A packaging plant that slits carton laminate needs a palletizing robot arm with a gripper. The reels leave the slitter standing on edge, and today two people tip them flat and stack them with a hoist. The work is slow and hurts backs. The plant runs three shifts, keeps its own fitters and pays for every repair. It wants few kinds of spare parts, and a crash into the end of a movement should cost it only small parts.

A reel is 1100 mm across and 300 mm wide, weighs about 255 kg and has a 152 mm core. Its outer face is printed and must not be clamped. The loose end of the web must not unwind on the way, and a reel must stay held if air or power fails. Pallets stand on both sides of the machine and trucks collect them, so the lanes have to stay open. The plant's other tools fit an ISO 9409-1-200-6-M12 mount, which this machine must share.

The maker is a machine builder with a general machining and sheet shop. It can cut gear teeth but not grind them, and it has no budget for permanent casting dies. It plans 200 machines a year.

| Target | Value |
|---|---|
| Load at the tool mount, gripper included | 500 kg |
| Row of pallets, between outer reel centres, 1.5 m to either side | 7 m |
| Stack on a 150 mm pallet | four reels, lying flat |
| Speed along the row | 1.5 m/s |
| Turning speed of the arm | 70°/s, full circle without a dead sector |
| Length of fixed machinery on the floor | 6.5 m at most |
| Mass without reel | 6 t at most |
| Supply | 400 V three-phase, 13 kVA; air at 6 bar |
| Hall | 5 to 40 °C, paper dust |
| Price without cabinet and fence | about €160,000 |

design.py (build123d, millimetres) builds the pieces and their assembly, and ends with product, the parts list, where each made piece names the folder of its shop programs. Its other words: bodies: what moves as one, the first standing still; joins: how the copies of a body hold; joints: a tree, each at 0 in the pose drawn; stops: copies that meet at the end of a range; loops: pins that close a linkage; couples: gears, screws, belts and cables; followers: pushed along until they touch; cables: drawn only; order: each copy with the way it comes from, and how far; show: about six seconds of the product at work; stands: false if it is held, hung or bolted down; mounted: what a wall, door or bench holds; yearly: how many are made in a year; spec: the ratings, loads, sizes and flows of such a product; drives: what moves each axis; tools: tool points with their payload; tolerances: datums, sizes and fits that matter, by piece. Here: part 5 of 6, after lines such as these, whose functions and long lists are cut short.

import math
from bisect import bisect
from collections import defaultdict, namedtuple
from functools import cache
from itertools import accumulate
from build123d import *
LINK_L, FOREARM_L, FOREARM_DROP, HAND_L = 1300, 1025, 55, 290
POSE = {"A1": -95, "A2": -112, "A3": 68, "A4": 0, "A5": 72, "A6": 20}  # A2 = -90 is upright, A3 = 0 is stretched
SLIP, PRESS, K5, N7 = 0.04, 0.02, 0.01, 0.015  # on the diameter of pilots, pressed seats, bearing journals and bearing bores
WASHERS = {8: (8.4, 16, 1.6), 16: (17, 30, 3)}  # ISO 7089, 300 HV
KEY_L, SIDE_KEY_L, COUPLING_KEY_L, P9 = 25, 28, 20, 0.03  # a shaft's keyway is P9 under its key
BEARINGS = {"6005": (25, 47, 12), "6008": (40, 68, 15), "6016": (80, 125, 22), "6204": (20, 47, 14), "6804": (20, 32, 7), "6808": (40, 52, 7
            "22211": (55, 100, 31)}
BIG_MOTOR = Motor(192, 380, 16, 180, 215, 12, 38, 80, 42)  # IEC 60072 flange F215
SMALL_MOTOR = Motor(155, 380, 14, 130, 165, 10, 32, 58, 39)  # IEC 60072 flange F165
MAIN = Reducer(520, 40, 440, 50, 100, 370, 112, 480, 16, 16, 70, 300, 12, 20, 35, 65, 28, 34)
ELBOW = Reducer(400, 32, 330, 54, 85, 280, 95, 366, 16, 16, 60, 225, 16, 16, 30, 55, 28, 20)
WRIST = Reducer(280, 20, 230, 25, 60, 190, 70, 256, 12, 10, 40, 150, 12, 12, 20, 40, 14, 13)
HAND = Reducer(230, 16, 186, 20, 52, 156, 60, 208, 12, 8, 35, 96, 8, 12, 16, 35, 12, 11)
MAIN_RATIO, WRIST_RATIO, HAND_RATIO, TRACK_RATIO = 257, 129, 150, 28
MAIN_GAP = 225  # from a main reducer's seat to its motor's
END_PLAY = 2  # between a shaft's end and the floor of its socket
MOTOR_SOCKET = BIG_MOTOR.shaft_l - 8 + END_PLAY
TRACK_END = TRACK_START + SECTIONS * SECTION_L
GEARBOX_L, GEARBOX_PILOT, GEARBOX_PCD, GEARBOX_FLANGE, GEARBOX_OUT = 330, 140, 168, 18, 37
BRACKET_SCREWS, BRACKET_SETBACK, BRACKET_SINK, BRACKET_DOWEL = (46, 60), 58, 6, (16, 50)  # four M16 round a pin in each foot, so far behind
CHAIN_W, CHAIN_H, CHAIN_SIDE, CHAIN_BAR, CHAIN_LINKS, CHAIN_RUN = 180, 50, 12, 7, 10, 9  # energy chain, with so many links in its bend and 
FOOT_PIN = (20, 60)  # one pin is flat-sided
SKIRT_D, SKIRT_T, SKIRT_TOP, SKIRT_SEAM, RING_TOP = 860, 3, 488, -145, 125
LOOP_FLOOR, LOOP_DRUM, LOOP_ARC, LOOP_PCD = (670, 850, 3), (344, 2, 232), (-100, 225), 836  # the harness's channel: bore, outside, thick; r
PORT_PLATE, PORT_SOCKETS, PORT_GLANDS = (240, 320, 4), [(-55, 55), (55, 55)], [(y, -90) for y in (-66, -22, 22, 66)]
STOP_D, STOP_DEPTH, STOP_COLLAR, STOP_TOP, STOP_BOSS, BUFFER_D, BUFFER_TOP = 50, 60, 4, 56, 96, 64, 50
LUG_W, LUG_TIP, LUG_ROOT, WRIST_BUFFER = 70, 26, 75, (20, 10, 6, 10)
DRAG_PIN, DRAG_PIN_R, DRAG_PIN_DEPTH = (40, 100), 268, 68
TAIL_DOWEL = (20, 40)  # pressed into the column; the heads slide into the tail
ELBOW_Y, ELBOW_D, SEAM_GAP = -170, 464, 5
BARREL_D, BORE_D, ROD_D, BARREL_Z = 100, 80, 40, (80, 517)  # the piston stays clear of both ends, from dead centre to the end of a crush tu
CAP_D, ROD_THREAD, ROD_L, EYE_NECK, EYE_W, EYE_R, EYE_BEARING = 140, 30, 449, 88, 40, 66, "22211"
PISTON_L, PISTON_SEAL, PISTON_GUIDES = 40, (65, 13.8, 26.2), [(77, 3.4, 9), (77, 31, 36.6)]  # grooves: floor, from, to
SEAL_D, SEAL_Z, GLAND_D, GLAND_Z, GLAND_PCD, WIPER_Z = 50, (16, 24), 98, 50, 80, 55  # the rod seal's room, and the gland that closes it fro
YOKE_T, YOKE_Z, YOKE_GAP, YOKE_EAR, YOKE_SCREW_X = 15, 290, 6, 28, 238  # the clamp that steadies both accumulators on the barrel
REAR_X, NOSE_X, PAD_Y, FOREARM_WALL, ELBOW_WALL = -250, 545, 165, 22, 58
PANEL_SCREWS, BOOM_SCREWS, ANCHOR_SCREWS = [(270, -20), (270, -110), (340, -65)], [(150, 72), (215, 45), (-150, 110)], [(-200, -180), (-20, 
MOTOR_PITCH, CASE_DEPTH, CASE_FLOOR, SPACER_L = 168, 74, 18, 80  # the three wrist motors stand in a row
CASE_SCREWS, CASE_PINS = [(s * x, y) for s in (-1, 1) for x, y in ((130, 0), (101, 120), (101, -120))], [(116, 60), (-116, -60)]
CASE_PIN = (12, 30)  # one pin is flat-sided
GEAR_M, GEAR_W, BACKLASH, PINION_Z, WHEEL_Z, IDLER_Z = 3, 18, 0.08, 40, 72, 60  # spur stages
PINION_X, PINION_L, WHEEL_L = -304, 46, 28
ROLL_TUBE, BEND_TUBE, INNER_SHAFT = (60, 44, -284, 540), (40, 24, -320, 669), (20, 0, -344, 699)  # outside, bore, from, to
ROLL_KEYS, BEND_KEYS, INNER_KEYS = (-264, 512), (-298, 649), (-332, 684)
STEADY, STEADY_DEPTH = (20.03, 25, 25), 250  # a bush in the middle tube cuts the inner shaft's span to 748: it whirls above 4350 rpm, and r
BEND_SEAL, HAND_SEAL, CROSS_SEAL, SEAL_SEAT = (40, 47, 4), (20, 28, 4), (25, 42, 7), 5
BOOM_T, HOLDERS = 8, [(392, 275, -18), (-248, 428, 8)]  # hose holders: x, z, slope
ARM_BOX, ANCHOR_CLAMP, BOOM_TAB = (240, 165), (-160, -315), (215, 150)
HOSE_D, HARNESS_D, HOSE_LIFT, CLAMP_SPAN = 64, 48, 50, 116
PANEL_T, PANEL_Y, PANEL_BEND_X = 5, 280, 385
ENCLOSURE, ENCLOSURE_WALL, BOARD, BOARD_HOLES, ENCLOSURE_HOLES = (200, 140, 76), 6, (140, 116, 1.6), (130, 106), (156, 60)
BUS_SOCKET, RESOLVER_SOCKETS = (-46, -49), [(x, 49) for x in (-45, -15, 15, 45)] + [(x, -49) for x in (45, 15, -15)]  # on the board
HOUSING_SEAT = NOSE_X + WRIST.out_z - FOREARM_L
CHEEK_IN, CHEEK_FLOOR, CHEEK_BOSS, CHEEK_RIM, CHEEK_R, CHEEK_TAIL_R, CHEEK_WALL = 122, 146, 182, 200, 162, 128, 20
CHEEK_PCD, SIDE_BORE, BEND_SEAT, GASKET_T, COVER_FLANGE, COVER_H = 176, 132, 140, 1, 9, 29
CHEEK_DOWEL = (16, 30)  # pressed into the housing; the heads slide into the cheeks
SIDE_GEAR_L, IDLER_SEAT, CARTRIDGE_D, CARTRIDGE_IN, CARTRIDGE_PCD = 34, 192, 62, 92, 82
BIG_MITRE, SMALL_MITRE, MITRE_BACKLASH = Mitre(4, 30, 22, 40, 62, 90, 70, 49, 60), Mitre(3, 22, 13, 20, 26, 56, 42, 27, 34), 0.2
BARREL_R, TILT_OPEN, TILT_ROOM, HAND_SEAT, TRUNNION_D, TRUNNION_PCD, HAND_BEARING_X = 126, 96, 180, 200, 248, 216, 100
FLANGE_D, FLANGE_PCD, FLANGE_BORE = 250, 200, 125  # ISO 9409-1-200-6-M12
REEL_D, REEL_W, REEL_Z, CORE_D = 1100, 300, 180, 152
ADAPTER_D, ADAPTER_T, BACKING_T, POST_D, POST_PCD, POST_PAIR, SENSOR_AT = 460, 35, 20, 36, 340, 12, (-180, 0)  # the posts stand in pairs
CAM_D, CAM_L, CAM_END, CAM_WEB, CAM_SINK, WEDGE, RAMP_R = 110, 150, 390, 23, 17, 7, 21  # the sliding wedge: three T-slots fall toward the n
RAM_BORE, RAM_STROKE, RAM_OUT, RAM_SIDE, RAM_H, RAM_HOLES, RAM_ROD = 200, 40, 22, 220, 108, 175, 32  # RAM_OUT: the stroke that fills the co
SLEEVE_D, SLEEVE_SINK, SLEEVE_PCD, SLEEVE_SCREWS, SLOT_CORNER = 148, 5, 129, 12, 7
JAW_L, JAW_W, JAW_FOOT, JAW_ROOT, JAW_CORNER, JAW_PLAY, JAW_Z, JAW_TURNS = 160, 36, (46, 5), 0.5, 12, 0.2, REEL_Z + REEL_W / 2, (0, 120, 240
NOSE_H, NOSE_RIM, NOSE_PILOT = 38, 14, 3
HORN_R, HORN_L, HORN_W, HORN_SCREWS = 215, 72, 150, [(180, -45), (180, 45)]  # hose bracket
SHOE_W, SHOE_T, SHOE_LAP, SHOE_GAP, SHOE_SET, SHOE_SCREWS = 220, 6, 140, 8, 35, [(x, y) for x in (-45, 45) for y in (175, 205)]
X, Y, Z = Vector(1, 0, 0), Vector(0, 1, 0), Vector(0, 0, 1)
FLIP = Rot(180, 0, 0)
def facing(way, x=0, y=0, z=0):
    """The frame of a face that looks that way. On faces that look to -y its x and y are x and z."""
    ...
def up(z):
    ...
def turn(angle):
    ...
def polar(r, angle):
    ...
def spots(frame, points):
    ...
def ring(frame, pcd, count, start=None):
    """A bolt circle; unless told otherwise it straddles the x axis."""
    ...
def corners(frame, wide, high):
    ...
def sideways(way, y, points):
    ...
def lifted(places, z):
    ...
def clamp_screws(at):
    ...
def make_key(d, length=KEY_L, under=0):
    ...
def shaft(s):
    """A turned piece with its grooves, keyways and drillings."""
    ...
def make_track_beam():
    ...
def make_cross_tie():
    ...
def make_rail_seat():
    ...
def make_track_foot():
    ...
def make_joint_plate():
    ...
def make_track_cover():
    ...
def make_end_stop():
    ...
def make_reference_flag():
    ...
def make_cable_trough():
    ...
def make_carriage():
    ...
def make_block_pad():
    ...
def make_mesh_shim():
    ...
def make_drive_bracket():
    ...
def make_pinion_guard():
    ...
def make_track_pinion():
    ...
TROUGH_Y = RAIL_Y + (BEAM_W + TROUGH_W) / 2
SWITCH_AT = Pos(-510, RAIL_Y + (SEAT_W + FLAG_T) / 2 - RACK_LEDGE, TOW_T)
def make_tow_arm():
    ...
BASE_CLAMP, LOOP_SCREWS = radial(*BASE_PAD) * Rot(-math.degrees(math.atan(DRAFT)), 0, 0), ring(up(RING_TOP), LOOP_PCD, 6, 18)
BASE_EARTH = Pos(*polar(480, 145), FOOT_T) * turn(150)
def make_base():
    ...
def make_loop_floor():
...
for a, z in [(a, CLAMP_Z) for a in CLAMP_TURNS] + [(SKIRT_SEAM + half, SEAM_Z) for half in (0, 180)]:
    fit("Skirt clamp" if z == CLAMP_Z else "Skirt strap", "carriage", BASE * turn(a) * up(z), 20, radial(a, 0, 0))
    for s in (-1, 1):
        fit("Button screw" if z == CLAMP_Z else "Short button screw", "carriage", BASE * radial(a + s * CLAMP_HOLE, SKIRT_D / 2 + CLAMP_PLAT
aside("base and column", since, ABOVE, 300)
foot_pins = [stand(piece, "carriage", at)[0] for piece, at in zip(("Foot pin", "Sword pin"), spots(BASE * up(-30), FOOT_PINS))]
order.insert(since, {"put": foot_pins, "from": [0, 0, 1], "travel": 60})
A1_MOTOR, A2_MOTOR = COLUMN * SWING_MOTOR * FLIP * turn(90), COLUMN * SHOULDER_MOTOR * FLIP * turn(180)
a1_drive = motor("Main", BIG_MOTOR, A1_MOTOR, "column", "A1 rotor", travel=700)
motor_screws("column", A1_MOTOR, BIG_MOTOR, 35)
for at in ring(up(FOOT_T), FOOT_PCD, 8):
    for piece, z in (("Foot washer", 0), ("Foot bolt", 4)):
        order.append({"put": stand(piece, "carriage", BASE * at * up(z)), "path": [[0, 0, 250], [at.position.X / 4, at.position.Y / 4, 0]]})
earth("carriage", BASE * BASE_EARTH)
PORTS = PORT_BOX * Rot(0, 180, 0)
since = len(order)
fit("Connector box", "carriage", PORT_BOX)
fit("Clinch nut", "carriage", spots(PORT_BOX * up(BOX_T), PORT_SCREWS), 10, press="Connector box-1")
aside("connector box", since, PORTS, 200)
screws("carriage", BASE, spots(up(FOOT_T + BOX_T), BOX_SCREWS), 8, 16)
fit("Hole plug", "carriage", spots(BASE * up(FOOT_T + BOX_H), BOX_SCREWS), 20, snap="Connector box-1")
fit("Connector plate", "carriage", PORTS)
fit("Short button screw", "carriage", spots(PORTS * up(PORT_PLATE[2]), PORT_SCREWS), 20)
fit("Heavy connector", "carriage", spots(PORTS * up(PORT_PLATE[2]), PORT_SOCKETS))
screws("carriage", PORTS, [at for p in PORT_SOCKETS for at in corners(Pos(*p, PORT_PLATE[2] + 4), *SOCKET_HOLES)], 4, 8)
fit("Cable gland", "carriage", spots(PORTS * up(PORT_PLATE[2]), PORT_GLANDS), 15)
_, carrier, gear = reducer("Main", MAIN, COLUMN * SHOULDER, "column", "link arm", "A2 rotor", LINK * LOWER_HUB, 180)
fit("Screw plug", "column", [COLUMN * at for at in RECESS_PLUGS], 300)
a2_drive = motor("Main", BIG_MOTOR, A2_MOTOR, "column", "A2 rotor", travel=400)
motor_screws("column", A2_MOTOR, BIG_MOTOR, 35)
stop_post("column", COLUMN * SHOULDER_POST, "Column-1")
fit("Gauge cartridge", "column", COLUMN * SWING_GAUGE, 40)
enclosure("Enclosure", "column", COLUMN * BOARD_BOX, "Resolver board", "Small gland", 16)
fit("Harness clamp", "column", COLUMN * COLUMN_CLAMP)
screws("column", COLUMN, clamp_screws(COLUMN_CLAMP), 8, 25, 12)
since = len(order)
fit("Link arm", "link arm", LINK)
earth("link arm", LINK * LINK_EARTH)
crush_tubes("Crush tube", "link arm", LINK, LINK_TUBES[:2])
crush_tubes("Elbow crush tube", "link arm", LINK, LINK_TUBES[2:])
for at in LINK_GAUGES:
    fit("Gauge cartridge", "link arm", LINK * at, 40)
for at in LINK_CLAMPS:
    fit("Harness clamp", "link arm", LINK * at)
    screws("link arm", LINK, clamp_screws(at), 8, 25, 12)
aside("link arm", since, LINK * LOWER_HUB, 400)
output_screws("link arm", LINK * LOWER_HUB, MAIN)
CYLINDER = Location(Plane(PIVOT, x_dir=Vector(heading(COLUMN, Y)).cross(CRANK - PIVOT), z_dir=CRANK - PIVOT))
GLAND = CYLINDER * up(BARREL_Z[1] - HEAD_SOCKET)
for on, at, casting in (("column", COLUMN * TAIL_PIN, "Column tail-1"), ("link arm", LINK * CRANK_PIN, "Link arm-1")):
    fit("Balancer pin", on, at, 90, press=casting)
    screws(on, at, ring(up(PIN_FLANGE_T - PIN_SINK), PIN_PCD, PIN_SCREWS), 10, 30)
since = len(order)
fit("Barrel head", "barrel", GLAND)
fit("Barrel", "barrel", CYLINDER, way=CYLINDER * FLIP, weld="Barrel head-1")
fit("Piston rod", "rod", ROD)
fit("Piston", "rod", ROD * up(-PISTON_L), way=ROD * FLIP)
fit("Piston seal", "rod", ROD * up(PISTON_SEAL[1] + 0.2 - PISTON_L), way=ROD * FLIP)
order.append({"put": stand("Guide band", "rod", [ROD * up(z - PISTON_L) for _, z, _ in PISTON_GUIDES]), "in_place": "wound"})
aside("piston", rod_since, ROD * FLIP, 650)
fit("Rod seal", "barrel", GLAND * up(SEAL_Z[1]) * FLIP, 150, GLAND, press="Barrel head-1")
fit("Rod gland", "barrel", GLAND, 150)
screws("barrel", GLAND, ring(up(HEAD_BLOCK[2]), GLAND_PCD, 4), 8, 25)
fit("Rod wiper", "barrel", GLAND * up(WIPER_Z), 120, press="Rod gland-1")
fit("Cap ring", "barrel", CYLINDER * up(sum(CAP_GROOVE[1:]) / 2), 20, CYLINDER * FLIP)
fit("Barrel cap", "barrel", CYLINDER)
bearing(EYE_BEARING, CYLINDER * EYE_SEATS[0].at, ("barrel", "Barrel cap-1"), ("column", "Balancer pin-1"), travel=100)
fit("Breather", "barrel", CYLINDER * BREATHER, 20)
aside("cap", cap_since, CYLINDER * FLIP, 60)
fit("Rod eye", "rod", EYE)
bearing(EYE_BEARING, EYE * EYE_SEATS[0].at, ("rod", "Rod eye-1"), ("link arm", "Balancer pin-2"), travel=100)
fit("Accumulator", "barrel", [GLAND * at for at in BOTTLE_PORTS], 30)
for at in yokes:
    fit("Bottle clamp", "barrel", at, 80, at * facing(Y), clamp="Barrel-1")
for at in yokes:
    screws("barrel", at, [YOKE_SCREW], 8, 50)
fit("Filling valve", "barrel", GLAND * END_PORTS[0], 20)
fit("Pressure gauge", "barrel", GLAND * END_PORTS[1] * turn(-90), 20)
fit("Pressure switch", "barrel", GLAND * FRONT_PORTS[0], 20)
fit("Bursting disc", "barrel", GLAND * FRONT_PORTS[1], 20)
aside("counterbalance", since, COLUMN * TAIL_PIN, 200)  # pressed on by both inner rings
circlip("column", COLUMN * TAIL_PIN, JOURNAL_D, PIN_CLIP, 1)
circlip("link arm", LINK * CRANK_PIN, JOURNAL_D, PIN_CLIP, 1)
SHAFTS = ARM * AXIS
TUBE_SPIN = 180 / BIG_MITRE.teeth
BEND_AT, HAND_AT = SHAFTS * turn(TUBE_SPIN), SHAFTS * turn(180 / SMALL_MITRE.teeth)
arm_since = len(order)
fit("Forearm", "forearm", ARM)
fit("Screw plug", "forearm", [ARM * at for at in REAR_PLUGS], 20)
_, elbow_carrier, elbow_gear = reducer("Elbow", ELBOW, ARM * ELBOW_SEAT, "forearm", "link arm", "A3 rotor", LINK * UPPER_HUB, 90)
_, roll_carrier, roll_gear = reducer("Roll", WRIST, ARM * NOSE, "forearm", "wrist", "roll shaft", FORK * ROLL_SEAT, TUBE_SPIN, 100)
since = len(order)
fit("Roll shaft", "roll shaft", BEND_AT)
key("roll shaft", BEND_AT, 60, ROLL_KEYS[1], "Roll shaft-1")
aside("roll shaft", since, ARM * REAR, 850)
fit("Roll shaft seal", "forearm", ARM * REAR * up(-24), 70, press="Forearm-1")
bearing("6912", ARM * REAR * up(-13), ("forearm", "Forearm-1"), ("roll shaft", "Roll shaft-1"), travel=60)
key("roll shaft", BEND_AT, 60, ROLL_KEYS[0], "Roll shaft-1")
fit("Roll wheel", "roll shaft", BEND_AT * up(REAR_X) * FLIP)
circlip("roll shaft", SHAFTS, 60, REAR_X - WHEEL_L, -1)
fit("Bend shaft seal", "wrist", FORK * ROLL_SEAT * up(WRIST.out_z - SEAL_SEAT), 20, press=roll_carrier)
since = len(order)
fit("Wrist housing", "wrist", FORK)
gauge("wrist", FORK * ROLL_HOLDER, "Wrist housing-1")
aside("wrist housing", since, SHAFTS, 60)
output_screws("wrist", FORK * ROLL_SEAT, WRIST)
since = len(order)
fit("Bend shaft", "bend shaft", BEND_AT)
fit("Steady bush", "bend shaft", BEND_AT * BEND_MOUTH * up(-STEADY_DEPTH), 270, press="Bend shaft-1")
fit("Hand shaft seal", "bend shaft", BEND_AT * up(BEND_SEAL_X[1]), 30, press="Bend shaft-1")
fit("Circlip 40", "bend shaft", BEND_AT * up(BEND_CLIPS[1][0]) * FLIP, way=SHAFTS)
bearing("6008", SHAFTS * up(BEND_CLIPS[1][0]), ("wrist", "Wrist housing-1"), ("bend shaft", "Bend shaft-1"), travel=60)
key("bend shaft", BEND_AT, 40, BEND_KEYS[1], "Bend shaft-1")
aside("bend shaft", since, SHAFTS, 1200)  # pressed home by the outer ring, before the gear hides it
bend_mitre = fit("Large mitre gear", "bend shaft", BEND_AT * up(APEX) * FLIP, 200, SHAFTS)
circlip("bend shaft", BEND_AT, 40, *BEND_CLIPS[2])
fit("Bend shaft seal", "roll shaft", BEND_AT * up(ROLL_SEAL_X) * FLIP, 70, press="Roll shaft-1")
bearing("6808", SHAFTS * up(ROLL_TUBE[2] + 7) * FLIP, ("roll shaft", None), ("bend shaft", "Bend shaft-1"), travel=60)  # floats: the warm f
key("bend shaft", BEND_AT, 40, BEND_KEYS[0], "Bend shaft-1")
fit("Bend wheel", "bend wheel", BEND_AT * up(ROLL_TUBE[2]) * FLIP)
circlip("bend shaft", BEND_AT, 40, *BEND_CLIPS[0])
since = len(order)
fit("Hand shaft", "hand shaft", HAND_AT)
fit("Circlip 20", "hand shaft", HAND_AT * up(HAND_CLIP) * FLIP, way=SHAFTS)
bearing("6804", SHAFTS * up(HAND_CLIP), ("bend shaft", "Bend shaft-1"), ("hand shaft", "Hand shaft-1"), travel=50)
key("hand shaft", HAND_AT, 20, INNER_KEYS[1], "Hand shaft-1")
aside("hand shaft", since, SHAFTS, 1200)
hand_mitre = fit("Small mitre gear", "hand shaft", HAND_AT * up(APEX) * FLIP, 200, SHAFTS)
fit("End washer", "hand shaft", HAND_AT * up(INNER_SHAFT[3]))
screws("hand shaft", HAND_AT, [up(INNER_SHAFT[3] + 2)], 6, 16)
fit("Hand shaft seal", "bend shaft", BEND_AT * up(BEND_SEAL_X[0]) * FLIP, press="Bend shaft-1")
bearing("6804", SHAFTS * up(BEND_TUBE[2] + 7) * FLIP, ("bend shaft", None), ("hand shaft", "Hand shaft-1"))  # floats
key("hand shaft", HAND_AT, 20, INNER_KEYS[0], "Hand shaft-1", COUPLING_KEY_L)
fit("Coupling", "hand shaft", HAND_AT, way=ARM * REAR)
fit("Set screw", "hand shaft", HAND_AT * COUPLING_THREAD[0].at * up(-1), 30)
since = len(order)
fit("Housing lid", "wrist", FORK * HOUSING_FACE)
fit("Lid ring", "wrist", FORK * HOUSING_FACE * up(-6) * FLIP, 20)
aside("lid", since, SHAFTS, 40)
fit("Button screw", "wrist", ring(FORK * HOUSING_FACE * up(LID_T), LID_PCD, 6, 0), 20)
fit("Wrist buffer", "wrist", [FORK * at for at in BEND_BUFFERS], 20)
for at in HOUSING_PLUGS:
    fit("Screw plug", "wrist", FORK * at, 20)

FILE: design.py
def cross_drive(name, at, m, size, shaft_piece, holder_body, holder):
    """A cross shaft with its mitre gear, its seal and two bearings, in a cartridge or the trunnion. Gives the shaft and the mitre gear."""
    since, spindle = len(order), fit(shaft_piece, name, at)
    bearing("6005", at * up(CARTRIDGE_IN), (holder_body, None), (name, spindle), travel=140)
    aside(name, since, at * FLIP, 140)
    fit("Cross shaft seal", holder_body, at * up(CROSS_SEAL_Z), 70, press=holder)
    bearing("6005", at * up(CHEEK_BOSS - 12), (holder_body, None), (name, spindle), travel=60)
    key(name, at, m.bore, (m.front + m.back) / 2, spindle)
    mitre = fit(f"{size} mitre gear", name, at, way=at * FLIP)
    circlip(name, at, m.bore, m.front, -1)
    return spindle, mitre


def side_gear(name, at, spindle, shrunk, gear_body=None):
    key(name, at, 20, SIDE_KEY, spindle, SIDE_KEY_L)
    gear = fit("Side gear", gear_body or name, at * up(CHEEK_BOSS), **({"press": spindle} if shrunk else {}))
    circlip(name, at, 20, SHAFT_END, 1)
    return gear


def open_cheek(stage, side, piece, m, size):
    """A cheek with its idler pin and cross shaft, on the bench."""
    cheek = fit(piece, "wrist", side)
    pin = fit("Idler pin", "wrist", side * MIDWAY, press=cheek)
    cartridge = fit("Cartridge", "wrist", side * CROSS, 120)
    screws("wrist", side, ring(CROSS * up(CHEEK_FLOOR + 10), CARTRIDGE_PCD, 4), 6, 20)
    return pin, *cross_drive(f"{stage} cross shaft", side * CROSS, m, size, f"{stage.capitalize()} cross shaft", "wrist", cartridge)


def close_cheek(stage, side, pin, spindle, last_body, last_shaft, last_gear):
    """Bolts a cheek on, and fits its three gears and its cover."""
    screws_on_washers("wrist", side, lifted(CHEEK_SCREWS, CHEEK_FLOOR), 16, 50)
    first, last = side_gear(f"{stage} cross shaft", side * CROSS, spindle, stage == "bend"), side_gear(last_body, side, last_shaft, stage == "bend", last_gear)
    since = len(order)
    idler = fit("Idler gear", f"{stage} idler", side * MIDWAY * up(IDLER_SEAT - 2) * turn(180 / IDLER_Z))
    bearing("6204", side * MIDWAY * up(IDLER_SEAT), (f"{stage} idler", idler), ("wrist", pin))
    aside(f"{stage} idler", since, side, 40)
    circlip("wrist", side * MIDWAY, 20, IDLER_CLIP, 1, 18)
    fit("Cheek gasket", "wrist", side * up(CHEEK_RIM))
    fit("Cheek cover", "wrist", side * up(CHEEK_RIM + 0.8 * GASKET_T))
    screws("wrist", side, spots(up(CHEEK_RIM + 0.8 * GASKET_T + COVER_FLANGE - 2), RIM_SCREWS), 6, 20)
    for at in CHEEK_PLUGS:
        fit("Screw plug", "wrist", side * at, 20)
    joint(f"{stage} idler", "wrist", side * MIDWAY * up(IDLER_SEAT))
    joint(f"{stage} cross shaft", "wrist", side * CROSS * up(CHEEK_FLOOR))
    couple(f"{stage} idler", last_gear, -PINION_Z / IDLER_Z, idler, last)
    couple(f"{stage} cross shaft", f"{stage} idler", -IDLER_Z / PINION_Z, first, idler)


# A5: the drive cheek with its reducer, and the tilting body
for side in (LEFT, RIGHT):
    fit("Cheek dowel", "wrist", [FORK * side * at * up(CHEEK_IN - CHEEK_DOWEL[1] / 2) for at in CHEEK_PINS], press="Wrist housing-1")
since = len(order)
pin, spindle, mitre = open_cheek("bend", FORK * LEFT, "Drive cheek", BIG_MITRE, "Large")
_, carrier, gear = reducer("Bend", WRIST, FORK * LEFT * BEND, "wrist", "tilting body", "bend input", TILT * LEFT * BEND, travel=120)
aside("drive cheek", since, FORK * LEFT, 200)
main_axis("A3", "link arm", "forearm", ARM, Y)
main_axis("A4", "forearm", "wrist", FORK * Pos(HOUSING_SEAT, 0), X)
main_axis("A5", "wrist", "tilting body", FORK, Y)
main_axis("A6", "tilting body", "tool", TOOL, Z)
joint("bend input", "wrist", FORK * LEFT * up(BEND_SEAT))
couple("bend input", "A5", WRIST_RATIO, gear, carrier, unit=True)
close_cheek("bend", FORK * LEFT, pin, spindle, "bend input", gear, "bend input")
joint("bend shaft", "wrist", SHAFTS * up(BEND_CLIPS[1][0]))
couple("bend shaft", "bend cross shaft", 1, bend_mitre, mitre)
since = len(order)
fit("Tilting body", "tilting body", TILT)
for at in TILT_PLUGS:
    fit("Screw plug", "tilting body", TILT * at, 20)
aside("tilting body", since, TILT * RIGHT, 250)
output_screws("tilting body", TILT * LEFT * BEND, WRIST)

# A6: the last reducer, the mitre pair at the wrist centre, and the support cheek
HAND_SPIN = 180 / SMALL_MITRE.teeth - POSE["A5"]
HAND_IN = TILT * AHEAD * turn(HAND_SPIN)
bearing("6005", TILT * AHEAD * up(HAND_BEARING_X), ("tilting body", "Tilting body-1"), ("hand input", "Hand reducer input-1"), travel=120)
_, carrier, gear = reducer("Hand", HAND, TILT * HAND_FACE, "tilting body", "tool", "hand input", TOOL * up(HAND_SEAT - HAND_L), HAND_SPIN, 200)
key("hand input", HAND_IN, 20, HAND_KEY, gear)
last_mitre = stand("Small mitre gear", "hand input", HAND_IN)[0]
order.append({"put": [last_mitre], "path": [heading(TILT, X * -38), heading(TILT, Y * -160)]})
circlip("hand input", HAND_IN, 20, SMALL_MITRE.front, -1)
since = len(order)
fit("Trunnion", "tilting body", TILT * RIGHT)
gauge("tilting body", TILT * RIGHT * BEND_HOLDER, "Trunnion-1")
centre_shaft, centre_mitre = cross_drive("centre shaft", FORK * RIGHT, SMALL_MITRE, "Small", "Hand cross shaft", "tilting body", "Trunnion-1")
aside("trunnion", since, TILT * RIGHT, 120)
screws("tilting body", TILT * TILT_MOUTH, ring(up(16), TRUNNION_PCD, 8), 8, 35)
joint("hand input", "tilting body", TILT * HAND_FACE)
joint("centre shaft", "tilting body", FORK * RIGHT * up(CHEEK_FLOOR))
keyed_past_joint("centre gear", "wrist", "centre shaft", FORK * RIGHT, 20, SIDE_KEY)
couple("hand input", "A6", HAND_RATIO, gear, carrier, unit=True)
couple("centre shaft", "hand input", -1, centre_mitre, last_mitre)
since = len(order)
pin, spindle, mitre = open_cheek("hand", FORK * RIGHT, "Support cheek", SMALL_MITRE, "Small")
fit("Trunnion seal", "wrist", FORK * RIGHT * up(147), way=FORK * RIGHT * FLIP, press="Support cheek-1")  # its lip faces the oil in the cheek
bearing("6016", FORK * RIGHT * up(144) * FLIP, ("wrist", "Support cheek-1"), ("tilting body", None))  # slides on the trunnion: the reducer locates the axis
aside("support cheek", since, FORK * RIGHT, 220)
close_cheek("hand", FORK * RIGHT, pin, spindle, "centre shaft", centre_shaft, "centre gear")
joint("hand shaft", "wrist", SHAFTS * up(BEND_TUBE[3]))
couple("hand shaft", "hand cross shaft", 1, hand_mitre, mitre)
since = len(order)
fit("Tool flange", "tool", TOOL)
gauge("tool", TOOL * HAND_HOLDER, "Tool flange-1")
aside("tool flange", since, TOOL, 60)
output_screws("tool", TOOL * up(HAND_SEAT - HAND_L), HAND)

# the gear case and the four motors on the forearm
for piece, (x, y) in zip(("Dowel", "Case sword pin"), CASE_PINS):
    fit(piece, "forearm", ARM * REAR * Pos(x, y, -CASE_PIN[1] / 2) * turn(90 + math.degrees(math.atan2(y, x))), press="Forearm-1")
fit("Gear case", "forearm", ARM * REAR, 180)
screws("forearm", ARM * REAR, spots(up(CASE_DEPTH), CASE_SCREWS), 10, 90)
fit("Screw plug", "forearm", [ARM * REAR * at for at in CASE_PLUGS], 20)
MOTOR_X = REAR_X - CASE_DEPTH
A4_MOTOR, A5_MOTOR, A6_MOTOR = SHAFTS * Pos(0, -MOTOR_PITCH, MOTOR_X), SHAFTS * Pos(0, MOTOR_PITCH, MOTOR_X), SHAFTS * up(MOTOR_X - SPACER_L)
STAGE = WHEEL_Z / PINION_Z
PINION_SPIN = 180 / PINION_Z - STAGE * TUBE_SPIN
a4_drive = motor("Wrist", SMALL_MOTOR, A4_MOTOR, "forearm", "A4 rotor", PINION_SPIN, up(PINION_X + PINION_L - MOTOR_X) * FLIP)
a5_drive = motor("Wrist", SMALL_MOTOR, A5_MOTOR, "forearm", "A5 rotor", PINION_SPIN, up(PINION_X - MOTOR_X))
fit("Motor spacer", "forearm", SHAFTS * up(MOTOR_X) * FLIP, 400)
a6_drive = motor("Wrist", SMALL_MOTOR, A6_MOTOR, "forearm", "hand shaft", 180 / SMALL_MITRE.teeth, travel=400)
for at, length in ((A4_MOTOR, 30), (A5_MOTOR, 30), (A6_MOTOR, 110)):
    motor_screws("forearm", at, SMALL_MOTOR, length)
A3_MOTOR = ARM * ELBOW_SEAT * up(ELBOW_Y - PAD_Y) * turn(90)
a3_drive = motor("Main", BIG_MOTOR, A3_MOTOR, "forearm", "A3 rotor")
motor_screws("forearm", A3_MOTOR, BIG_MOTOR, 35)
stop_post("forearm", ARM * ELBOW_POST, "Forearm-1")
earth("forearm", ARM * FOREARM_EARTH)
aside("arm", arm_since, ARM * ELBOW_MOTOR, 400)
output_screws("link arm", LINK * UPPER_HUB, ELBOW)
for name, at in (("A3 rotor", A3_MOTOR), ("A4 rotor", A4_MOTOR), ("A5 rotor", A5_MOTOR), ("roll shaft", SHAFTS * up(REAR_X))):
    joint(name, "forearm", at)
couple("A3 rotor", "A3", MAIN_RATIO, elbow_gear, elbow_carrier, unit=True)
couple("roll shaft", "A4", WRIST_RATIO, roll_gear, roll_carrier, unit=True)
couple("A4 rotor", "roll shaft", -STAGE, "Motor pinion-1", "Roll wheel-1")
keyed_past_joint("bend wheel", "forearm", "bend shaft", BEND_AT, 40, BEND_KEYS[0])
couple("A5 rotor", "bend wheel", -STAGE, "Motor pinion-2", "Bend wheel-1")

# hose boom, junction box and valve panel
PADS = ARM * facing(-Y, y=PAD_Y + BOOM_T)
PANEL = ARM * facing(-Y, y=PAD_Y + PANEL_T)
since = len(order)
fit("Hose boom", "forearm", PADS)
fit("Harness clamp", "forearm", PADS * BOOM_HARNESS)
screws("forearm", PADS, clamp_screws(BOOM_HARNESS), 8, 20, 12)
aside("hose boom", since, PADS * FLIP, 500)
screws("forearm", ARM, sideways(Y, PAD_Y + BOOM_T, BOOM_SCREWS), 8, 25)
for piece, at, t, where in (("Hose anchor", PADS, BOOM_T, ANCHOR_SCREWS), ("Valve panel", PANEL, PANEL_T, PANEL_SCREWS)):
    fit(piece, "forearm", at, way=at * FLIP)
    screws("forearm", ARM, sideways(Y, PAD_Y + t, where), 8, 25 if t == BOOM_T else 20)
for at in BOOM_CLAMPS + [Pos(*ANCHOR_CLAMP) * FLIP]:
    fit("Hose clamp", "forearm", PADS * at)
    screws("forearm", PADS, clamp_screws(at), 8, 20, 12)
JUNCTION = PADS * Pos(*ARM_BOX) * FLIP
enclosure("Junction box", "forearm", JUNCTION, "Terminal strip", "Cable gland", 20)
for (at, where), (piece, high, length) in zip(PANEL_UNITS, [("Solenoid valve", 22, 30)] * 2 + [("Pressure regulator", 7, 12), ("Signal block", 22, 30)]):
    fit(piece, "forearm", PANEL * at)
    screws("forearm", PANEL, spots(at, where), 4, length, high)

# the gripper: the cylinder's springs push the greased wedge toward the nose, and air draws it back. Its T-slots drive three toothed jaws out and in, and hold them captive;
# the fixed sleeve and the nose let them move only radially, so they never slide in the core. The jaws span 147 to 156.4.
# With friction 0.15 on ramps and guides, 12 kN presses them into the core with 41 kN; at 0.3 on card, before the teeth bite, that holds 12 kN along the core
# (500 kg is 4.9) or 940 N m about it; stopping A6 in 0.2 s asks 410 N m with this reel, 810 with one of 500 kg. The ramps lock themselves.
# To let go, the air leaves 6.4 kN over the springs. The ramps ask 1.1, or 4.3 if they closed at a friction of 0.08 and open at 0.2.
GRIP, BACKING = TOOL * RAM, TOOL * up(REEL_Z - BACKING_T)
GRIP_RANGE = (-RAM_OUT, RAM_STROKE - RAM_OUT)
fit("Dowel", "tool", TOOL * FLANGE_PIN * up(-15), press="Tool flange-1")
since = len(order)
fit("Gripper adapter", "tool", TOOL)
fit("Gripper post", "tool", [TOOL * at for at in lifted(POSTS, ADAPTER_T)])
screws("tool", TOOL, [at * FLIP for at in POSTS], 12, 55)

fit("Hose bracket", "tool", TOOL * HORN)
screws("tool", TOOL, spots(HORN, HORN_SCREWS), 8, 25, BOOM_T)
fit("Hose clamp", "tool", TOOL * HORN * TOOL_CLAMP)
screws("tool", TOOL * HORN, clamp_screws(TOOL_CLAMP), 8, 20, 12)
aside("adapter", since, TOOL, 60)
screws("tool", TOOL, ring(up(ADAPTER_T), FLANGE_PCD, 6, 0), 12, 45, -13)
bring(stand("Air cylinder", "tool", GRIP) + stand("Air cylinder rod", "grip", GRIP), TOOL, 150)
screws("tool", GRIP, corners(up(RAM_H), RAM_HOLES, RAM_HOLES), 12, 120, -13)
since = len(order)
fit("Backing plate", "tool", BACKING)
fit("Gripper sleeve", "tool", TOOL)
screws_on_washers("tool", BACKING, ring(FLIP, SLEEVE_PCD, SLEEVE_SCREWS), 8, 30)
SHOE = BACKING * up(-SHOE_T)
fit("Tail shoe", "tool", SHOE, way=TOOL * FLIP)
screws("tool", SHOE, [Pos(*p) * FLIP for p in SHOE_SCREWS], 8, 25)
fit("Sensor", "tool", BACKING * Pos(*SENSOR_AT) * FLIP, 30)
aside("backing plate", since, TOOL, 400)
screws("tool", TOOL, lifted(POSTS, REEL_Z), 12, 35, -13)
since = len(order)
fit("Gripper cam", "grip", TOOL)
joint("grip", "tool", GRIP * up(RAM_ROOM), kind="slide", range=list(GRIP_RANGE))
followers = [{"joint": "stop ring", "between": ["Crush tube-1", swing_buffer], "pushed": True}]
for k, angle in enumerate(JAW_TURNS, 1):
    at = TOOL * turn(angle) * up(JAW_Z)
    jaw = fit("Grip jaw", f"jaw {k}", at, 200, at * JAW_SOLE * facing(-Y))
    joint(f"jaw {k}", "tool", at * Pos(SLEEVE_PCD / 2, 0), kind="slide", way=X, range=[round(1.05 * z * math.tan(math.radians(WEDGE)), 1) for z in GRIP_RANGE])
    followers.append({"joint": f"jaw {k}", "between": [jaw, "Gripper cam-1"], "pushed": True})
aside("wedge and jaws", since, TOOL, 300)
screws("grip", TOOL, [up(CAM_END - CAM_SINK)], 16, 45)
fit("Mandrel nose", "tool", TOOL * up(SLEEVE_END))
screws("tool", TOOL, ring(up(SLEEVE_END + NOSE_RIM), SLEEVE_PCD, 6), 8, 30)
fit("Reel", "tool", TOOL * up(REEL_Z), 350)


# ---------------------------------------------------------------- cables and hoses
def via(moves_with, frame, *stations):
    """Points (x, y, z) on a cable's way; three more numbers give its direction there."""
    return [(moves_with, Vector(point(frame, *s[:3])), Vector(heading(frame, Vector(s[3:]))) if s[3:] else None) for s in stations]


def into(moves_with, mouth):
    return via(moves_with, mouth, (0, 0, 0, 0, 0, -1))


def out_of(moves_with, mouth):
    return via(moves_with, mouth, (0, 0, 0, 0, 0, 1))


def held(moves_with, clamp, way=1):
    return via(moves_with, clamp, *[(way * x, 0, HOSE_LIFT, way, 0, 0) for x in (-25, 25)])


def cable(d, stations, finish="black rubber"):
    legs = [(b[1] - a[1]).normalized() for a, b in zip(stations, stations[1:])]
    ways = [way if way is not None else before + after for (_, _, way), before, after in zip(stations, legs[:1] + legs, legs + legs[-1:])]
    cables.append({"d": d, "finish": finish, "through": [[name, [round(v, 2) for v in at], [round(v, 4) for v in way.normalized()]] for (name, at, _), way in zip(stations, ways)]})


def motor_leads(moves_with, m, at, start, frame, stations, shift):
    """The power and brake cable and the resolver cable of a motor, side by side."""
    for plug, d, side in zip(motor_plugs(m), (12, 7), (1, -1)):
        cable(d, start + via(moves_with, frame * Pos(shift * side), *stations) + into(moves_with, at * plug))


# Rails, all from the control cabinet outside the fence (400 V three-phase, 13 kVA, fused at 32 A):
#   drive link 600 V DC, 7 servo drives: 27 A at standstill and 81 A peak each for track, A1, A2, A3 (4 x 4 mm2), 32 A peak each for A4, A5, A6 (4 x 1.5 mm2)
#   brakes 24 V DC, fused at 10 A: one output a drive, 1.2 A each, on a pair in the motor's power cable
#   control 24 V DC, fused at 4 A, kept up by the cabinet's batteries until the axes stand: resolver board 0.4 A, two valves 0.13 A each, six switches 0.02 A each
# Motors and brakes: cabinet - energy chain - motor connector - harness - each motor's power plug; the track motor from the connector box.
# Resolvers and winding thermistors: each motor's small plug - harness - resolver board on the column (7 channels) - RS-485 - data connector.
# Track switch, over a flag at each end: connector box - data connector - cabinet input. It gives the reference, and stops the drives 100 before a buffer.
# Counterbalance pressure switch: harness - data connector - cabinet input.
# Gripper: data connector - harness - junction box - signal block - both valves (in series; both must pull in to release), pressure switch;
#   through the tool hose to the reel sensor and the cylinder's two position switches.
# Air, filtered at the cabinet: energy chain - harness - regulator (6 bar) - both valves - tool hose - the cylinder's rod side; either valve vents it.
# Earth: the fourth core of each motor's cable; leads of 10 mm2 to the studs of bed, base, column, link arm and forearm.
# Stop circuit, in the cabinet: pendant and fence buttons, gates, light curtain and the watch on each axis's range, two channels, drop the contactors of all 7 drives and the brake rail.
# Leads that share a conduit are drawn as far as its mouth
cables = []
AIR, EARTH = "blue plastic", "#9ab82e plastic"


def lower_run(y, z=0):
    """The energy chain's lower run, y beside its middle and z above it."""
    return via("frame", CHAIN_FIXED, (0, y, z, -1, 0, 0)) + via("carriage", CHAIN_BEND, (0, y, z - CHAIN_R, -1, 0, 0))


def supply(y):
    """A lead's way from the cabinet along the trough, through the energy chain and back over the tow arm."""
    return (via("frame", Pos(TRACK_END, TROUGH_Y, CHAIN_Z), (0, y, 0, -1, 0, 0)) + lower_run(y) + via("carriage", CHAIN_BEND, (-CHAIN_R, y, 0, 0, 0, 1), (0, y, CHAIN_R, 1, 0, 0))
            + via("carriage", CHAIN_TOWED * FLIP, (100, y, 0, 1, 0, 0), (190, y, 90, 0, 0, 1), (100, y, 180, -1, 0, 0)) + via("carriage", BASE, (-780 - y, 420, 130, -0.3, -1, 0)))


for y, z in ((s * (CHAIN_W - CHAIN_SIDE) / 2, k * CHAIN_SIDE) for s in (-1, 1) for k in (-1.5, -0.5, 0.5, 1.5)):
    cable(CHAIN_SIDE, lower_run(y, z), "black plastic")
LANES = {"earth": -55, "air": -35, "data": -10, "motor": 30}
cable(6, out_of("frame", TRACK_EARTH * LUG_MOUTH) + via("frame", TRACK_EARTH, (85, -30, -60), (110, -200, -245, 0, -1, 0)) + via("frame", Pos(TRACK_END, TROUGH_Y, CHAIN_Z), (0, -90, 0, 1, 0, 0)), EARTH)
cable(6, supply(LANES["earth"]) + via("carriage", BASE, (-680, 345, 100), (-560, 345, 60)) + into("carriage", BASE * BASE_EARTH * LUG_MOUTH), EARTH)
harness_mouth = via("carriage", BASE * BASE_CLAMP, (40, 0, HOSE_LIFT, -1, 0, 0))
harness_start = via("carriage", BASE, (-480, -10, 245, 1, 0.3, -0.3)) + harness_mouth
data_socket, motor_socket = sockets = spots(PORTS, PORT_SOCKETS)
for d, lane, socket in zip((16, 28), ("data", "motor"), sockets):
    cable(d, supply(LANES[lane]) + via("carriage", socket, (-130, -40, 245)) + into("carriage", socket * up(PORT_PLATE[2] + HOOD_H)))
    cable(d - 6, into("carriage", socket * up(PORT_PLATE[2])) + harness_start)
glands = [into("carriage", at * up(PORT_PLATE[2] + 22)) + into("carriage", at * up(-4)) for at in spots(PORTS, PORT_GLANDS)]
cable(6, out_of("carriage", TOW * SWITCH_AT * up(56)) + via("carriage", BASE, (-550, 390, 110), (-640, 150, 130)) + glands[0] + via("carriage", data_socket, (-12, -90, -34))
      + out_of("carriage", data_socket * Pos(0, -45, PORT_PLATE[2])))
cable(10, supply(LANES["air"]) + via("carriage", PORTS * Pos(*PORT_GLANDS[1]), (-120, 0, 170)) + glands[1] + via("carriage", PORTS, (-8, -35, -42)) + harness_start, AIR)
ends = via("carriage", PORTS, (25, -35, -36)) + harness_start, via("carriage", motor_socket, (12, -95, -42)) + out_of("carriage", motor_socket * Pos(0, -42, PORT_PLATE[2]))
for gland, end, plug, d, r in zip(glands[2:], ends, motor_plugs(BIG_MOTOR)[::-1], (7, 12), (536, 523)):
    round_foot = [(*polar(r, a), 11) for a in range(330, 214, -23)]
    cable(d, out_of("carriage", TRACK_MOTOR * plug) + via("carriage", BASE, (600, -130, 45), *round_foot, (-r - 20, -215, 40), (-r - 125, -130, 110)) + gland + end)

# the harness: from its clamp on the base, a loop in the channel between drum and skirt, up through the column's slot, through the link arm and over the elbow.
LOOP_R = 380
harness_end, link_clamps = held("forearm", PADS * BOOM_HARNESS, -1), [held("link arm", LINK * at) for at in LINK_CLAMPS]
LOOP_Z = RING_TOP + LOOP_FLOOR[2] + HARNESS_D / 2 + 2
cable(HARNESS_D, harness_mouth + held("carriage", BASE * BASE_CLAMP, -1) + via("carriage", BASE, *[(*polar(LOOP_R, a), LOOP_Z + z) for a, z in ((130, 24), (105, 3), (75, 0), (45, 0), (15, 3), (-10, 20))])
      + via("column", COLUMN, *[(*polar(LOOP_R + out, a), z) for a, z, out in ((66, 295, 0), (87, 428, 4), (118, 442, 8), (148, 444, 14), (170, 444, 20), (190, 448, 18), (208, 520, 0), (240, 625, 0))])
      + held("column", COLUMN * COLUMN_CLAMP) + via("column", COLUMN, (400, -480, 730)) + via("link arm", LINK, (0, -570, -40), (170, -545, -8)) + link_clamps[0]
      + via("link arm", LINK, (450, -460, 0, 1, 1, 0), (690, -365, -20), (920, -452, -20, 1, -1, 0)) + link_clamps[1] + via("link arm", LINK, (1170, -520, 30))
      + via("forearm", ARM, (-160, -440, 230)) + harness_end)
cable(6, out_of("link arm", LINK * LINK_EARTH * LUG_MOUTH) + via("link arm", LINK, (112, -320, -70), (190, -480, -40)) + link_clamps[0][:1], EARTH)
branch = via("column", COLUMN, (*polar(LOOP_R, 240), 625, 1, -0.2, 0.7))
motor_leads("column", BIG_MOTOR, A1_MOTOR, branch, COLUMN, [(-50, -290, 725), (0, -160, 790)], X * -7)
motor_leads("column", BIG_MOTOR, A2_MOTOR, branch, COLUMN, [(-30, -290, 740), (65, -170, 785), (108, -90, 835), (190, -10, 890), (275, 65, 1000), (340, 172, 1045, 0.5, 0.866, 0)], Z * 6)
cable(6, branch + via("column", COLUMN, (-80, -280, 715), (-65, -160, 750), (-105, -85, 730)) + into("column", COLUMN * COLUMN_EARTH * LUG_MOUTH), EARTH)
BOARD_TOP = up(ENCLOSURE_WALL + 10 + BOARD[2])
for at, (x, y) in zip(BOX_GLANDS[16], sorted([BUS_SOCKET, *RESOLVER_SOCKETS], key=lambda p: (p[1], p[0] * p[1]))):
    gland = COLUMN * BOARD_BOX * at
    cable(7, via("column", COLUMN, (*polar(LOOP_R, 240), 625, 0, 0.5, 1)) + via("column", gland, (0, 100 - at.position.Z, 80)) + into("column", gland * up(22)) + into("column", gland * up(-10)))
    cable(4, into("column", gland * up(-10)) + via("column", COLUMN * BOARD_BOX * BOARD_TOP, (x + 16, y, 34 - x / 6, -1, 0, 0), (x, y, 6, 0, 0, -1)))
cable(5, out_of("barrel", GLAND * FRONT_PORTS[0] * up(SWITCH_H)) + via("barrel", GLAND, (-115, -40, 140), (-62, -72, 70, 0, 0, -1))
      + via("barrel", CYLINDER, (-55, -106, YOKE_Z, 0, 0, -1), (-85, -30, 95), (-85, 50, 85)) + via("column", COLUMN, (-290, -340, 900), (-270, -335, 740)) + via("column", COLUMN, (*polar(LOOP_R, 240), 625)))
branch = harness_end[1:]
cable(6, branch + via("forearm", ARM, (-90, 90, 260), (-108, 168, 130)) + into("forearm", ARM * FOREARM_EARTH * LUG_MOUTH), EARTH)
motor_leads("forearm", BIG_MOTOR, A3_MOTOR, branch, ARM, [(-60, 90, 260), (-25, 175, 190)], X * 7)
slack = via("forearm", ARM, (-180, 105, 255), (-380, 160, 200), (-600, 160, 170), (-735, 160, 50), (-740, 160, -105), (-640, 160, -225), (-520, 160, -240, 1, 0, 0))
cable(HARNESS_D - 8, branch + slack)  # the wrist motors' leads, in a loop of conduit round their ends
motor_leads("forearm", SMALL_MOTOR, A5_MOTOR, slack[-1:], ARM, [(-410, 150, -150), (-440, 110, 60)], X * 6)
motor_leads("forearm", SMALL_MOTOR, A6_MOTOR, slack[-1:], ARM, [(-455, 135, -160), (-540, 105, -65)], Z * -6)
motor_leads("forearm", SMALL_MOTOR, A4_MOTOR, slack[-1:], ARM, [(-420, 165, -245), (-385, 125, -235), (-430, 92, -225)], Z * -6)

# the tool hose and what it carries
holders = [PADS * at for at in BOOM_CLAMPS]
hose_start, hose_end = held("forearm", PADS * Pos(*ANCHOR_CLAMP) * FLIP, -1), held("tool", TOOL * HORN * TOOL_CLAMP)
cable(HOSE_D, hose_start + via("forearm", ARM, (-470, 210, -340), (-700, 220, -400), (-930, 245, -370), (-1060, 250, -190), (-950, 250, 32), (-590, 245, 260)) + held("forearm", holders[1])
      + held("forearm", holders[0]) + via("forearm", ARM, (800, 295, 100)) + via("wrist", FORK, (70, 300, 75)) + via("tool", TOOL, (*polar(300, 150), -165), (*polar(292, 175), -50)) + hose_end)
inlet, outlet = [JUNCTION * at * up(22) for at in BOX_GLANDS[20]]
first, second, regulator, signals = [PANEL * at for at, _ in PANEL_UNITS]
to_hose = via("forearm", ARM, (330, 230, -270), (50, 223, -315)) + hose_start[:1]
cable(10, branch + via("forearm", ARM, (-40, 100, 260), (20, 175, 200)) + into("forearm", inlet))
for gland, side in ((inlet, -1), (outlet, 1)):
    cable(8, into("forearm", gland) + into("forearm", gland * up(-30)) + via("forearm", JUNCTION * BOARD_TOP, (side * 49, 12, 22, -side, 0, 0)))
cable(8, out_of("forearm", outlet) + via("forearm", ARM, (470, 310, 60), (520, 365, -50)) + into("forearm", signals * Pos(-14, -36, 34)))
cable(8, out_of("forearm", signals * Pos(-14, 36, 34)) + via("forearm", ARM, (470, 355, -215)) + to_hose)
cable(5, out_of("forearm", signals * Pos(14, -36, 34)) + via("forearm", regulator, (-160, -70, 80), (-35, -110, 55)) + into("forearm", regulator * facing(-Y, 0, -80, 42)))
for valve, y in ((first, -12), (second, 12)):
    cable(5, out_of("forearm", signals * Pos(14, y, 34)) + via("forearm", valve, (-50, 10, 70)) + into("forearm", valve * Pos(62, 30, 21.5)))
cable(10, branch + via("forearm", ARM, (40, 70, 270), (330, 90, 160), (540, 210, 70), (660, 315, 35), (750, 330, -50)) + into("forearm", regulator * facing(-X, -27, 0, 42)), AIR)

cable(8, out_of("forearm", regulator * facing(X, 27, 0, 42)) + via("forearm", regulator, (60, -20, 100), (-20, -70, 120), (-90, -60, 50)) + into("forearm", first * VALVE_IN), AIR)
cable(8, out_of("forearm", first * VALVE_OUT) + via("forearm", first, (-10, 60, 55), (-30, 10, 75), (-60, -10, 35)) + into("forearm", second * VALVE_IN), AIR)
cable(8, out_of("forearm", second * VALVE_OUT) + via("forearm", ARM, (640, 295, -310), (470, 290, -290)) + to_hose, AIR)
cable(8, hose_end[1:] + via("tool", TOOL, (-235, -26, 146), (-160, -52, 135)) + into("tool", GRIP * facing(-X, -RAM_SIDE / 2, 55, RAM_ROOM)), AIR)
cable(5, hose_end[1:] + via("tool", TOOL, (-235, 30, 146), (-160, 52, 120)) + into("tool", GRIP * facing(Y, -55, RAM_SIDE / 2, RAM_ROOM - RAM_OUT)))
cable(5, hose_end[1:] + via("tool", TOOL, (-240, 14, 148), (-212, 12, 105), (-197, 5, 72)) + into("tool", TOOL * Pos(*SENSOR_AT, REEL_Z - BACKING_T - 56) * FLIP))


def copies(piece, shape):
    return [at * shape for at in places[piece]]


if __name__ == "__main__":
    assembly = Compound(children=[
        *copies("Track beam", make_track_beam()),  # Track beam
        *copies("Cross tie", make_cross_tie()),  # Cross tie
        *copies("Track foot", make_track_foot()),  # Track foot
        *copies("Rail seat", make_rail_seat()),  # Rail seat
        *copies("Joint plate", make_joint_plate()),  # Joint plate
        *copies("Screw M10x25", make_screw(10, 25)),  # Screw M10x25
        *copies("Rail", make_rail()),  # Rail
        *copies("Screw M14x45", make_screw(14, 45)),  # Screw M14x45
        *copies("Guide block", make_guide_block()),  # Guide block
        *copies("Rack", make_rack()),  # Rack
        *copies("Screw M12x55", make_screw(12, 55)),  # Screw M12x55
        *copies("Track cover", make_track_cover()),  # Track cover
        *copies("Button screw", make_button_screw(16)),  # Button screw
        *copies("Cable trough", make_cable_trough()),  # Cable trough
        *copies("Screw M8x16", make_screw(8, 16)),  # Screw M8x16
        *copies("Reference flag", make_reference_flag()),  # Reference flag
        *copies("Screw M12x25", make_screw(12, 25)),  # Screw M12x25
        *copies("Cable lug", make_cable_lug()),  # Cable lug
        *copies("Screw M8x12", make_screw(8, 12)),  # Screw M8x12
        *copies("Block pad", make_block_pad()),  # Block pad
        *copies("Carriage", make_carriage()),  # Carriage
        *copies("Screw M12x100", make_screw(12, 100)),  # Screw M12x100
        *copies("End stop", make_end_stop()),  # End stop
        *copies("Screw M16x50", make_screw(16, 50)),  # Screw M16x50
        *copies("Screw M16x45", make_screw(16, 45)),  # Screw M16x45
        *copies("Track buffer", make_track_buffer()),  # Track buffer
        *copies("Mesh shim", make_mesh_shim()),  # Mesh shim
        *copies("Drive bracket", make_drive_bracket()),  # Drive bracket
        *copies("Track gearbox case", make_gearbox_case()),  # Track gearbox case
        *copies("Track gearbox output", make_gearbox_output()),  # Track gearbox output
        *copies("Track gearbox input", make_socket_input(8 - GEARBOX_L, BIG_MOTOR.shaft, MOTOR_SOCKET, 30)),  # Track gearbox input
        *copies("Screw M8x30", make_screw(8, 30)),  # Screw M8x30
        *copies("Track pinion", make_track_pinion()),  # Track pinion
        *copies("Screw M12x45", make_screw(12, 45)),  # Screw M12x45
        *copies("Main motor housing", make_motor_housing(BIG_MOTOR)),  # Main motor housing
        *copies("Main motor stator", make_motor_ring(BIG_MOTOR, 0)),  # Main motor stator
        *copies("Main motor brake", make_motor_ring(BIG_MOTOR, 1)),  # Main motor brake
        *copies("Main motor resolver", make_motor_ring(BIG_MOTOR, 2)),  # Main motor resolver
        *copies("Main motor rotor", make_motor_rotor(BIG_MOTOR)),  # Main motor rotor
        *copies("Key 10x8x32", make_key(32, MOTOR_KEY_L)),  # Key 10x8x32
        *copies("Screw M12x35", make_screw(12, 35)),  # Screw M12x35
        *copies("Drive dowel", make_dowel(*BRACKET_DOWEL)),  # Drive dowel
        *copies("Drive sword pin", make_sword_pin(*BRACKET_DOWEL)),  # Drive sword pin
        *copies("Pinion guard", make_pinion_guard()),  # Pinion guard
        *copies("Rack oiler", make_oiler()),  # Rack oiler
        *copies("Lock nut", make_lock_nut()),  # Lock nut
        *copies("Screw M6x16", make_screw(6, 16)),  # Screw M6x16
        *copies("Tow arm", make_tow_arm()),  # Tow arm
        *copies("Chain end", make_chain_end()),  # Chain end
        *copies("Energy chain", make_energy_chain()),  # Energy chain
        *copies("Hose clamp", make_hose_clamp(HOSE_D)),  # Hose clamp
        *copies("Screw M8x20", make_screw(8, 20)),  # Screw M8x20
        *copies("Sensor", make_sensor()),  # Sensor
        *copies("Column", make_column()),  # Column
        *copies("Tail dowel", make_locating_pin(*TAIL_DOWEL)),  # Tail dowel
        *copies("Column tail", make_column_tail()),  # Column tail
        *copies("Screw M16x55", make_screw(16, 55)),  # Screw M16x55
        *copies("Turntable", make_turntable()),  # Turntable
        *copies("Main reducer case", make_reducer_case(MAIN, 40, SHOULDER_MARK)),  # Main reducer case
        *copies("Main reducer carrier", make_main_carrier(MAIN, 40)),  # Main reducer carrier
        *copies("Main reducer input", make_socket_input(8 - MAIN_GAP, BIG_MOTOR.shaft, MOTOR_SOCKET, 40, sun=reducer_levels(MAIN)[2])),  # Main reducer input
        *copies("Main reducer outer ring", make_outer_ring(main_bearing(MAIN))),  # Main reducer outer ring
        *copies("Main reducer inner ring", make_inner_ring(main_bearing(MAIN))),  # Main reducer inner ring
        *copies("Main reducer crank", make_crankshaft(MAIN, 40)),  # Main reducer crank
        *copies("Main reducer disc", make_cycloid_disc(MAIN, 40)),  # Main reducer disc
        *copies("Screw M16x110", make_screw(16, 110)),  # Screw M16x110
        *copies("Stop post", make_stop_post()),  # Stop post
        *copies("Slot cover", make_slot_cover()),  # Slot cover
        *copies("Base", make_base()),  # Base
        *copies("Zero post", make_zero_post()),  # Zero post
        *copies("Stop ring", make_stop_ring()),  # Stop ring
        *copies("Ring keeper", make_ring_keeper()),  # Ring keeper
        *copies("Stop pin", make_dowel(*DRAG_PIN)),  # Stop pin
        *copies("Crush tube", make_crush_tube()),  # Crush tube
        *copies("Elbow crush tube", make_elbow_crush_tube()),  # Elbow crush tube
        *copies("Screw M6x110", make_screw(6, 110)),  # Screw M6x110
        *copies("Circlip 50", make_circlip(50)),  # Circlip 50
        *copies("Loop floor", make_loop_floor()),  # Loop floor
        *copies("Loop drum", make_loop_drum()),  # Loop drum
        *copies("Edge guard", make_edge_guard()),  # Edge guard
        *copies("Stop buffer", make_bush(STOP_D, BUFFER_D, BUFFER_TOP - STOP_COLLAR)),  # Stop buffer
        *copies("Circlip 40", make_circlip(40)),  # Circlip 40
        *copies("Screw M20x65", make_screw(20, 65)),  # Screw M20x65
        *copies("Front skirt", make_front_skirt()),  # Front skirt
        *copies("Clinch nut", make_clinch_nut()),  # Clinch nut
        *copies("Rear skirt", make_rear_skirt()),  # Rear skirt
        *copies("Skirt clamp", make_skirt_clamp()),  # Skirt clamp
        *copies("Skirt strap", make_skirt_clamp()),  # Skirt strap
        *copies("Short button screw", make_button_screw(12)),  # Short button screw
        *copies("Foot pin", make_dowel(*FOOT_PIN)),  # Foot pin
        *copies("Sword pin", make_sword_pin(*FOOT_PIN)),  # Sword pin
        *copies("Foot washer", make_bush(25, 44, 4)),  # Foot washer
        *copies("Foot bolt", make_foot_bolt()),  # Foot bolt
        *copies("Connector box", make_connector_box()),  # Connector box
        *copies("Hole plug", make_hole_plug()),  # Hole plug
        *copies("Connector plate", make_connector_plate()),  # Connector plate
        *copies("Heavy connector", make_heavy_connector()),  # Heavy connector
        *copies("Screw M4x8", make_screw(4, 8)),  # Screw M4x8
        *copies("Cable gland", make_gland(20, 13)),  # Cable gland
        *copies("Screw M16x70", make_screw(16, 70)),  # Screw M16x70
        *copies("Screw plug", make_plug()),  # Screw plug
        *copies("Gauge cartridge", make_gauge_cartridge()),  # Gauge cartridge
        *copies("Enclosure", make_enclosure(16)),  # Enclosure
        *copies("Small gland", make_gland(16, 8)),  # Small gland
        *copies("Standoff", make_standoff()),  # Standoff
        *copies("Resolver board", make_resolver_board()),  # Resolver board
        *copies("Screw M3x6", make_screw(3, 6)),  # Screw M3x6
        *copies("Enclosure lid", make_enclosure_lid()),  # Enclosure lid
        *copies("Screw M4x12", make_screw(4, 12)),  # Screw M4x12
        *copies("Harness clamp", make_hose_clamp(HARNESS_D)),  # Harness clamp
        *copies("Screw M8x25", make_screw(8, 25)),  # Screw M8x25
        *copies("Link arm", make_link_arm()),  # Link arm
        *copies("Balancer pin", make_balancer_pin()),  # Balancer pin
        *copies("Barrel head", make_barrel_head()),  # Barrel head
        *copies("Barrel", make_barrel()),  # Barrel
        *copies("Rod seal", make_lip_seal(ROD_D, SEAL_D, 7)),  # Rod seal
        *copies("Rod gland", make_rod_gland()),  # Rod gland
        *copies("Rod wiper", make_lip_seal(ROD_D, SEAL_D, 5)),  # Rod wiper
        *copies("Piston rod", make_piston_rod()),  # Piston rod
        *copies("Piston", make_piston()),  # Piston
        *copies("Piston seal", make_piston_seal()),  # Piston seal
        *copies("Guide band", make_bush(PISTON_GUIDES[0][0], BORE_D - SLIP, 5.5)),  # Guide band
        *copies("Barrel cap", make_barrel_cap()),  # Barrel cap
        *copies("Cap ring", make_o_ring(89.5, 3)),  # Cap ring
        *copies("Bearing 22211 outer ring", make_outer_ring(BEARINGS[EYE_BEARING])),  # Bearing 22211 outer ring
        *copies("Bearing 22211 inner ring", make_inner_ring(BEARINGS[EYE_BEARING])),  # Bearing 22211 inner ring
        *copies("Breather", make_breather()),  # Breather
        *copies("Rod eye", make_rod_eye()),  # Rod eye
        *copies("Accumulator", make_accumulator()),  # Accumulator
        *copies("Bottle clamp", make_bottle_clamp()),  # Bottle clamp
        *copies("Screw M8x50", make_screw(8, 50)),  # Screw M8x50
        *copies("Filling valve", make_filling_valve()),  # Filling valve
        *copies("Pressure gauge", make_pressure_gauge()),  # Pressure gauge
        *copies("Pressure switch", make_pressure_switch()),  # Pressure switch
        *copies("Bursting disc", make_bursting_disc()),  # Bursting disc
        *copies("Circlip 55", make_circlip(55)),  # Circlip 55
        *copies("Forearm", make_forearm()),  # Forearm
        *copies("Elbow reducer case", make_reducer_case(ELBOW, 36, ELBOW_MARK)),  # Elbow reducer case
        *copies("Elbow reducer carrier", make_main_carrier(ELBOW, 36)),  # Elbow reducer carrier
        *copies("Elbow reducer input", make_socket_input(8 + ELBOW_Y - PAD_Y, BIG_MOTOR.shaft, MOTOR_SOCKET, 36, sun=reducer_levels(ELBOW)[2])),  # Elbow reducer input
        *copies("Elbow reducer outer ring", make_outer_ring(main_bearing(ELBOW))),  # Elbow reducer outer ring
        *copies("Elbow reducer inner ring", make_inner_ring(main_bearing(ELBOW))),  # Elbow reducer inner ring
        *copies("Elbow reducer crank", make_crankshaft(ELBOW, 36)),  # Elbow reducer crank
        *copies("Elbow reducer disc", make_cycloid_disc(ELBOW, 36)),  # Elbow reducer disc
        *copies("Screw M16x60", make_screw(16, 60)),  # Screw M16x60
        *copies("Roll reducer case", make_reducer_case(WRIST, 80, ROLL_MARK)),  # Roll reducer case
        *copies("Roll reducer carrier", make_roll_carrier()),  # Roll reducer carrier
        *copies("Roll reducer input", make_socket_input(-60, 60, 55 + END_PLAY, 80, 44)),  # Roll reducer input
        *copies("Roll reducer outer ring", make_outer_ring(main_bearing(WRIST))),  # Roll reducer outer ring
        *copies("Roll reducer inner ring", make_inner_ring(main_bearing(WRIST))),  # Roll reducer inner ring
        *copies("Screw M10x40", make_screw(10, 40)),  # Screw M10x40
        *copies("Roll shaft", make_roll_shaft()),  # Roll shaft
        *copies("Key 8x7x25", make_key(40)),  # Key 8x7x25
        *copies("Roll shaft seal", make_lip_seal(60, 80, 8)),  # Roll shaft seal
        *copies("Bearing 6912 outer ring", make_outer_ring(BEARINGS["6912"])),  # Bearing 6912 outer ring
        *copies("Bearing 6912 inner ring", make_inner_ring(BEARINGS["6912"])),  # Bearing 6912 inner ring
        *copies("Roll wheel", make_roll_wheel()),  # Roll wheel
        *copies("Circlip 60", make_circlip(60)),  # Circlip 60
        *copies("Wrist housing", make_wrist_housing()),  # Wrist housing
        *copies("Gauge holder", make_gauge_holder()),  # Gauge holder
        *copies("Screw M12x40", make_screw(12, 40)),  # Screw M12x40
        *copies("Bend shaft", make_bend_shaft()),  # Bend shaft
        *copies("Bend shaft seal", make_lip_seal(*BEND_SEAL)),  # Bend shaft seal
        *copies("Hand shaft seal", make_lip_seal(*HAND_SEAL)),  # Hand shaft seal
        *copies("Cross shaft seal", make_lip_seal(*CROSS_SEAL)),  # Cross shaft seal
        *copies("Steady bush", make_bush(*STEADY)),  # Steady bush
        *copies("Bearing 6008 outer ring", make_outer_ring(BEARINGS["6008"])),  # Bearing 6008 outer ring
        *copies("Bearing 6008 inner ring", make_inner_ring(BEARINGS["6008"])),  # Bearing 6008 inner ring
        *copies("Large mitre gear", make_mitre_gear(BIG_MITRE)),  # Large mitre gear
        *copies("Bearing 6808 outer ring", make_outer_ring(BEARINGS["6808"])),  # Bearing 6808 outer ring
        *copies("Bearing 6808 inner ring", make_inner_ring(BEARINGS["6808"])),  # Bearing 6808 inner ring
        *copies("Bend wheel", make_bend_wheel()),  # Bend wheel
        *copies("Hand shaft", make_hand_shaft()),  # Hand shaft
        *copies("Bearing 6804 outer ring", make_outer_ring(BEARINGS["6804"])),  # Bearing 6804 outer ring
        *copies("Bearing 6804 inner ring", make_inner_ring(BEARINGS["6804"])),  # Bearing 6804 inner ring
        *copies("Key 6x6x20", make_key(20, COUPLING_KEY_L)),  # Key 6x6x20
        *copies("Key 6x6x25", make_key(20)),  # Key 6x6x25
        *copies("Small mitre gear", make_mitre_gear(SMALL_MITRE)),  # Small mitre gear

        *copies("End washer", make_bush(6.4, 28, 2)),  # End washer
        *copies("Coupling", make_coupling()),  # Coupling
        *copies("Set screw", make_set_screw()),  # Set screw
        *copies("Housing lid", make_housing_lid()),  # Housing lid
        *copies("Lid ring", make_o_ring(184.5, 3)),  # Lid ring
        *copies("Wrist buffer", make_buffer(WRIST_BUFFER)),  # Wrist buffer
        *copies("Dowel", make_dowel(*CASE_PIN)),  # Dowel
        *copies("Case sword pin", make_sword_pin(*CASE_PIN)),  # Case sword pin
        *copies("Cheek dowel", make_locating_pin(*CHEEK_DOWEL)),  # Cheek dowel
        *copies("Drive cheek", make_drive_cheek()),  # Drive cheek
        *copies("Washer M16", make_bush(*WASHERS[16])),  # Washer M16
        *copies("Idler pin", make_idler_pin()),  # Idler pin
        *copies("Cartridge", make_cartridge()),  # Cartridge
        *copies("Screw M6x20", make_screw(6, 20)),  # Screw M6x20
        *copies("Bend cross shaft", make_bend_cross_shaft()),  # Bend cross shaft
        *copies("Bearing 6005 outer ring", make_outer_ring(BEARINGS["6005"])),  # Bearing 6005 outer ring
        *copies("Bearing 6005 inner ring", make_inner_ring(BEARINGS["6005"])),  # Bearing 6005 inner ring
        *copies("Bend reducer case", make_reducer_case(WRIST, 28)),  # Bend reducer case
        *copies("Bend reducer carrier", make_reducer_carrier(WRIST, 28)),  # Bend reducer carrier
        *copies("Bend reducer input", shaft(BEND_INPUT)),  # Bend reducer input
        *copies("Bend reducer outer ring", make_outer_ring(main_bearing(WRIST))),  # Bend reducer outer ring
        *copies("Bend reducer inner ring", make_inner_ring(main_bearing(WRIST))),  # Bend reducer inner ring
        *copies("Side gear", make_side_gear()),  # Side gear
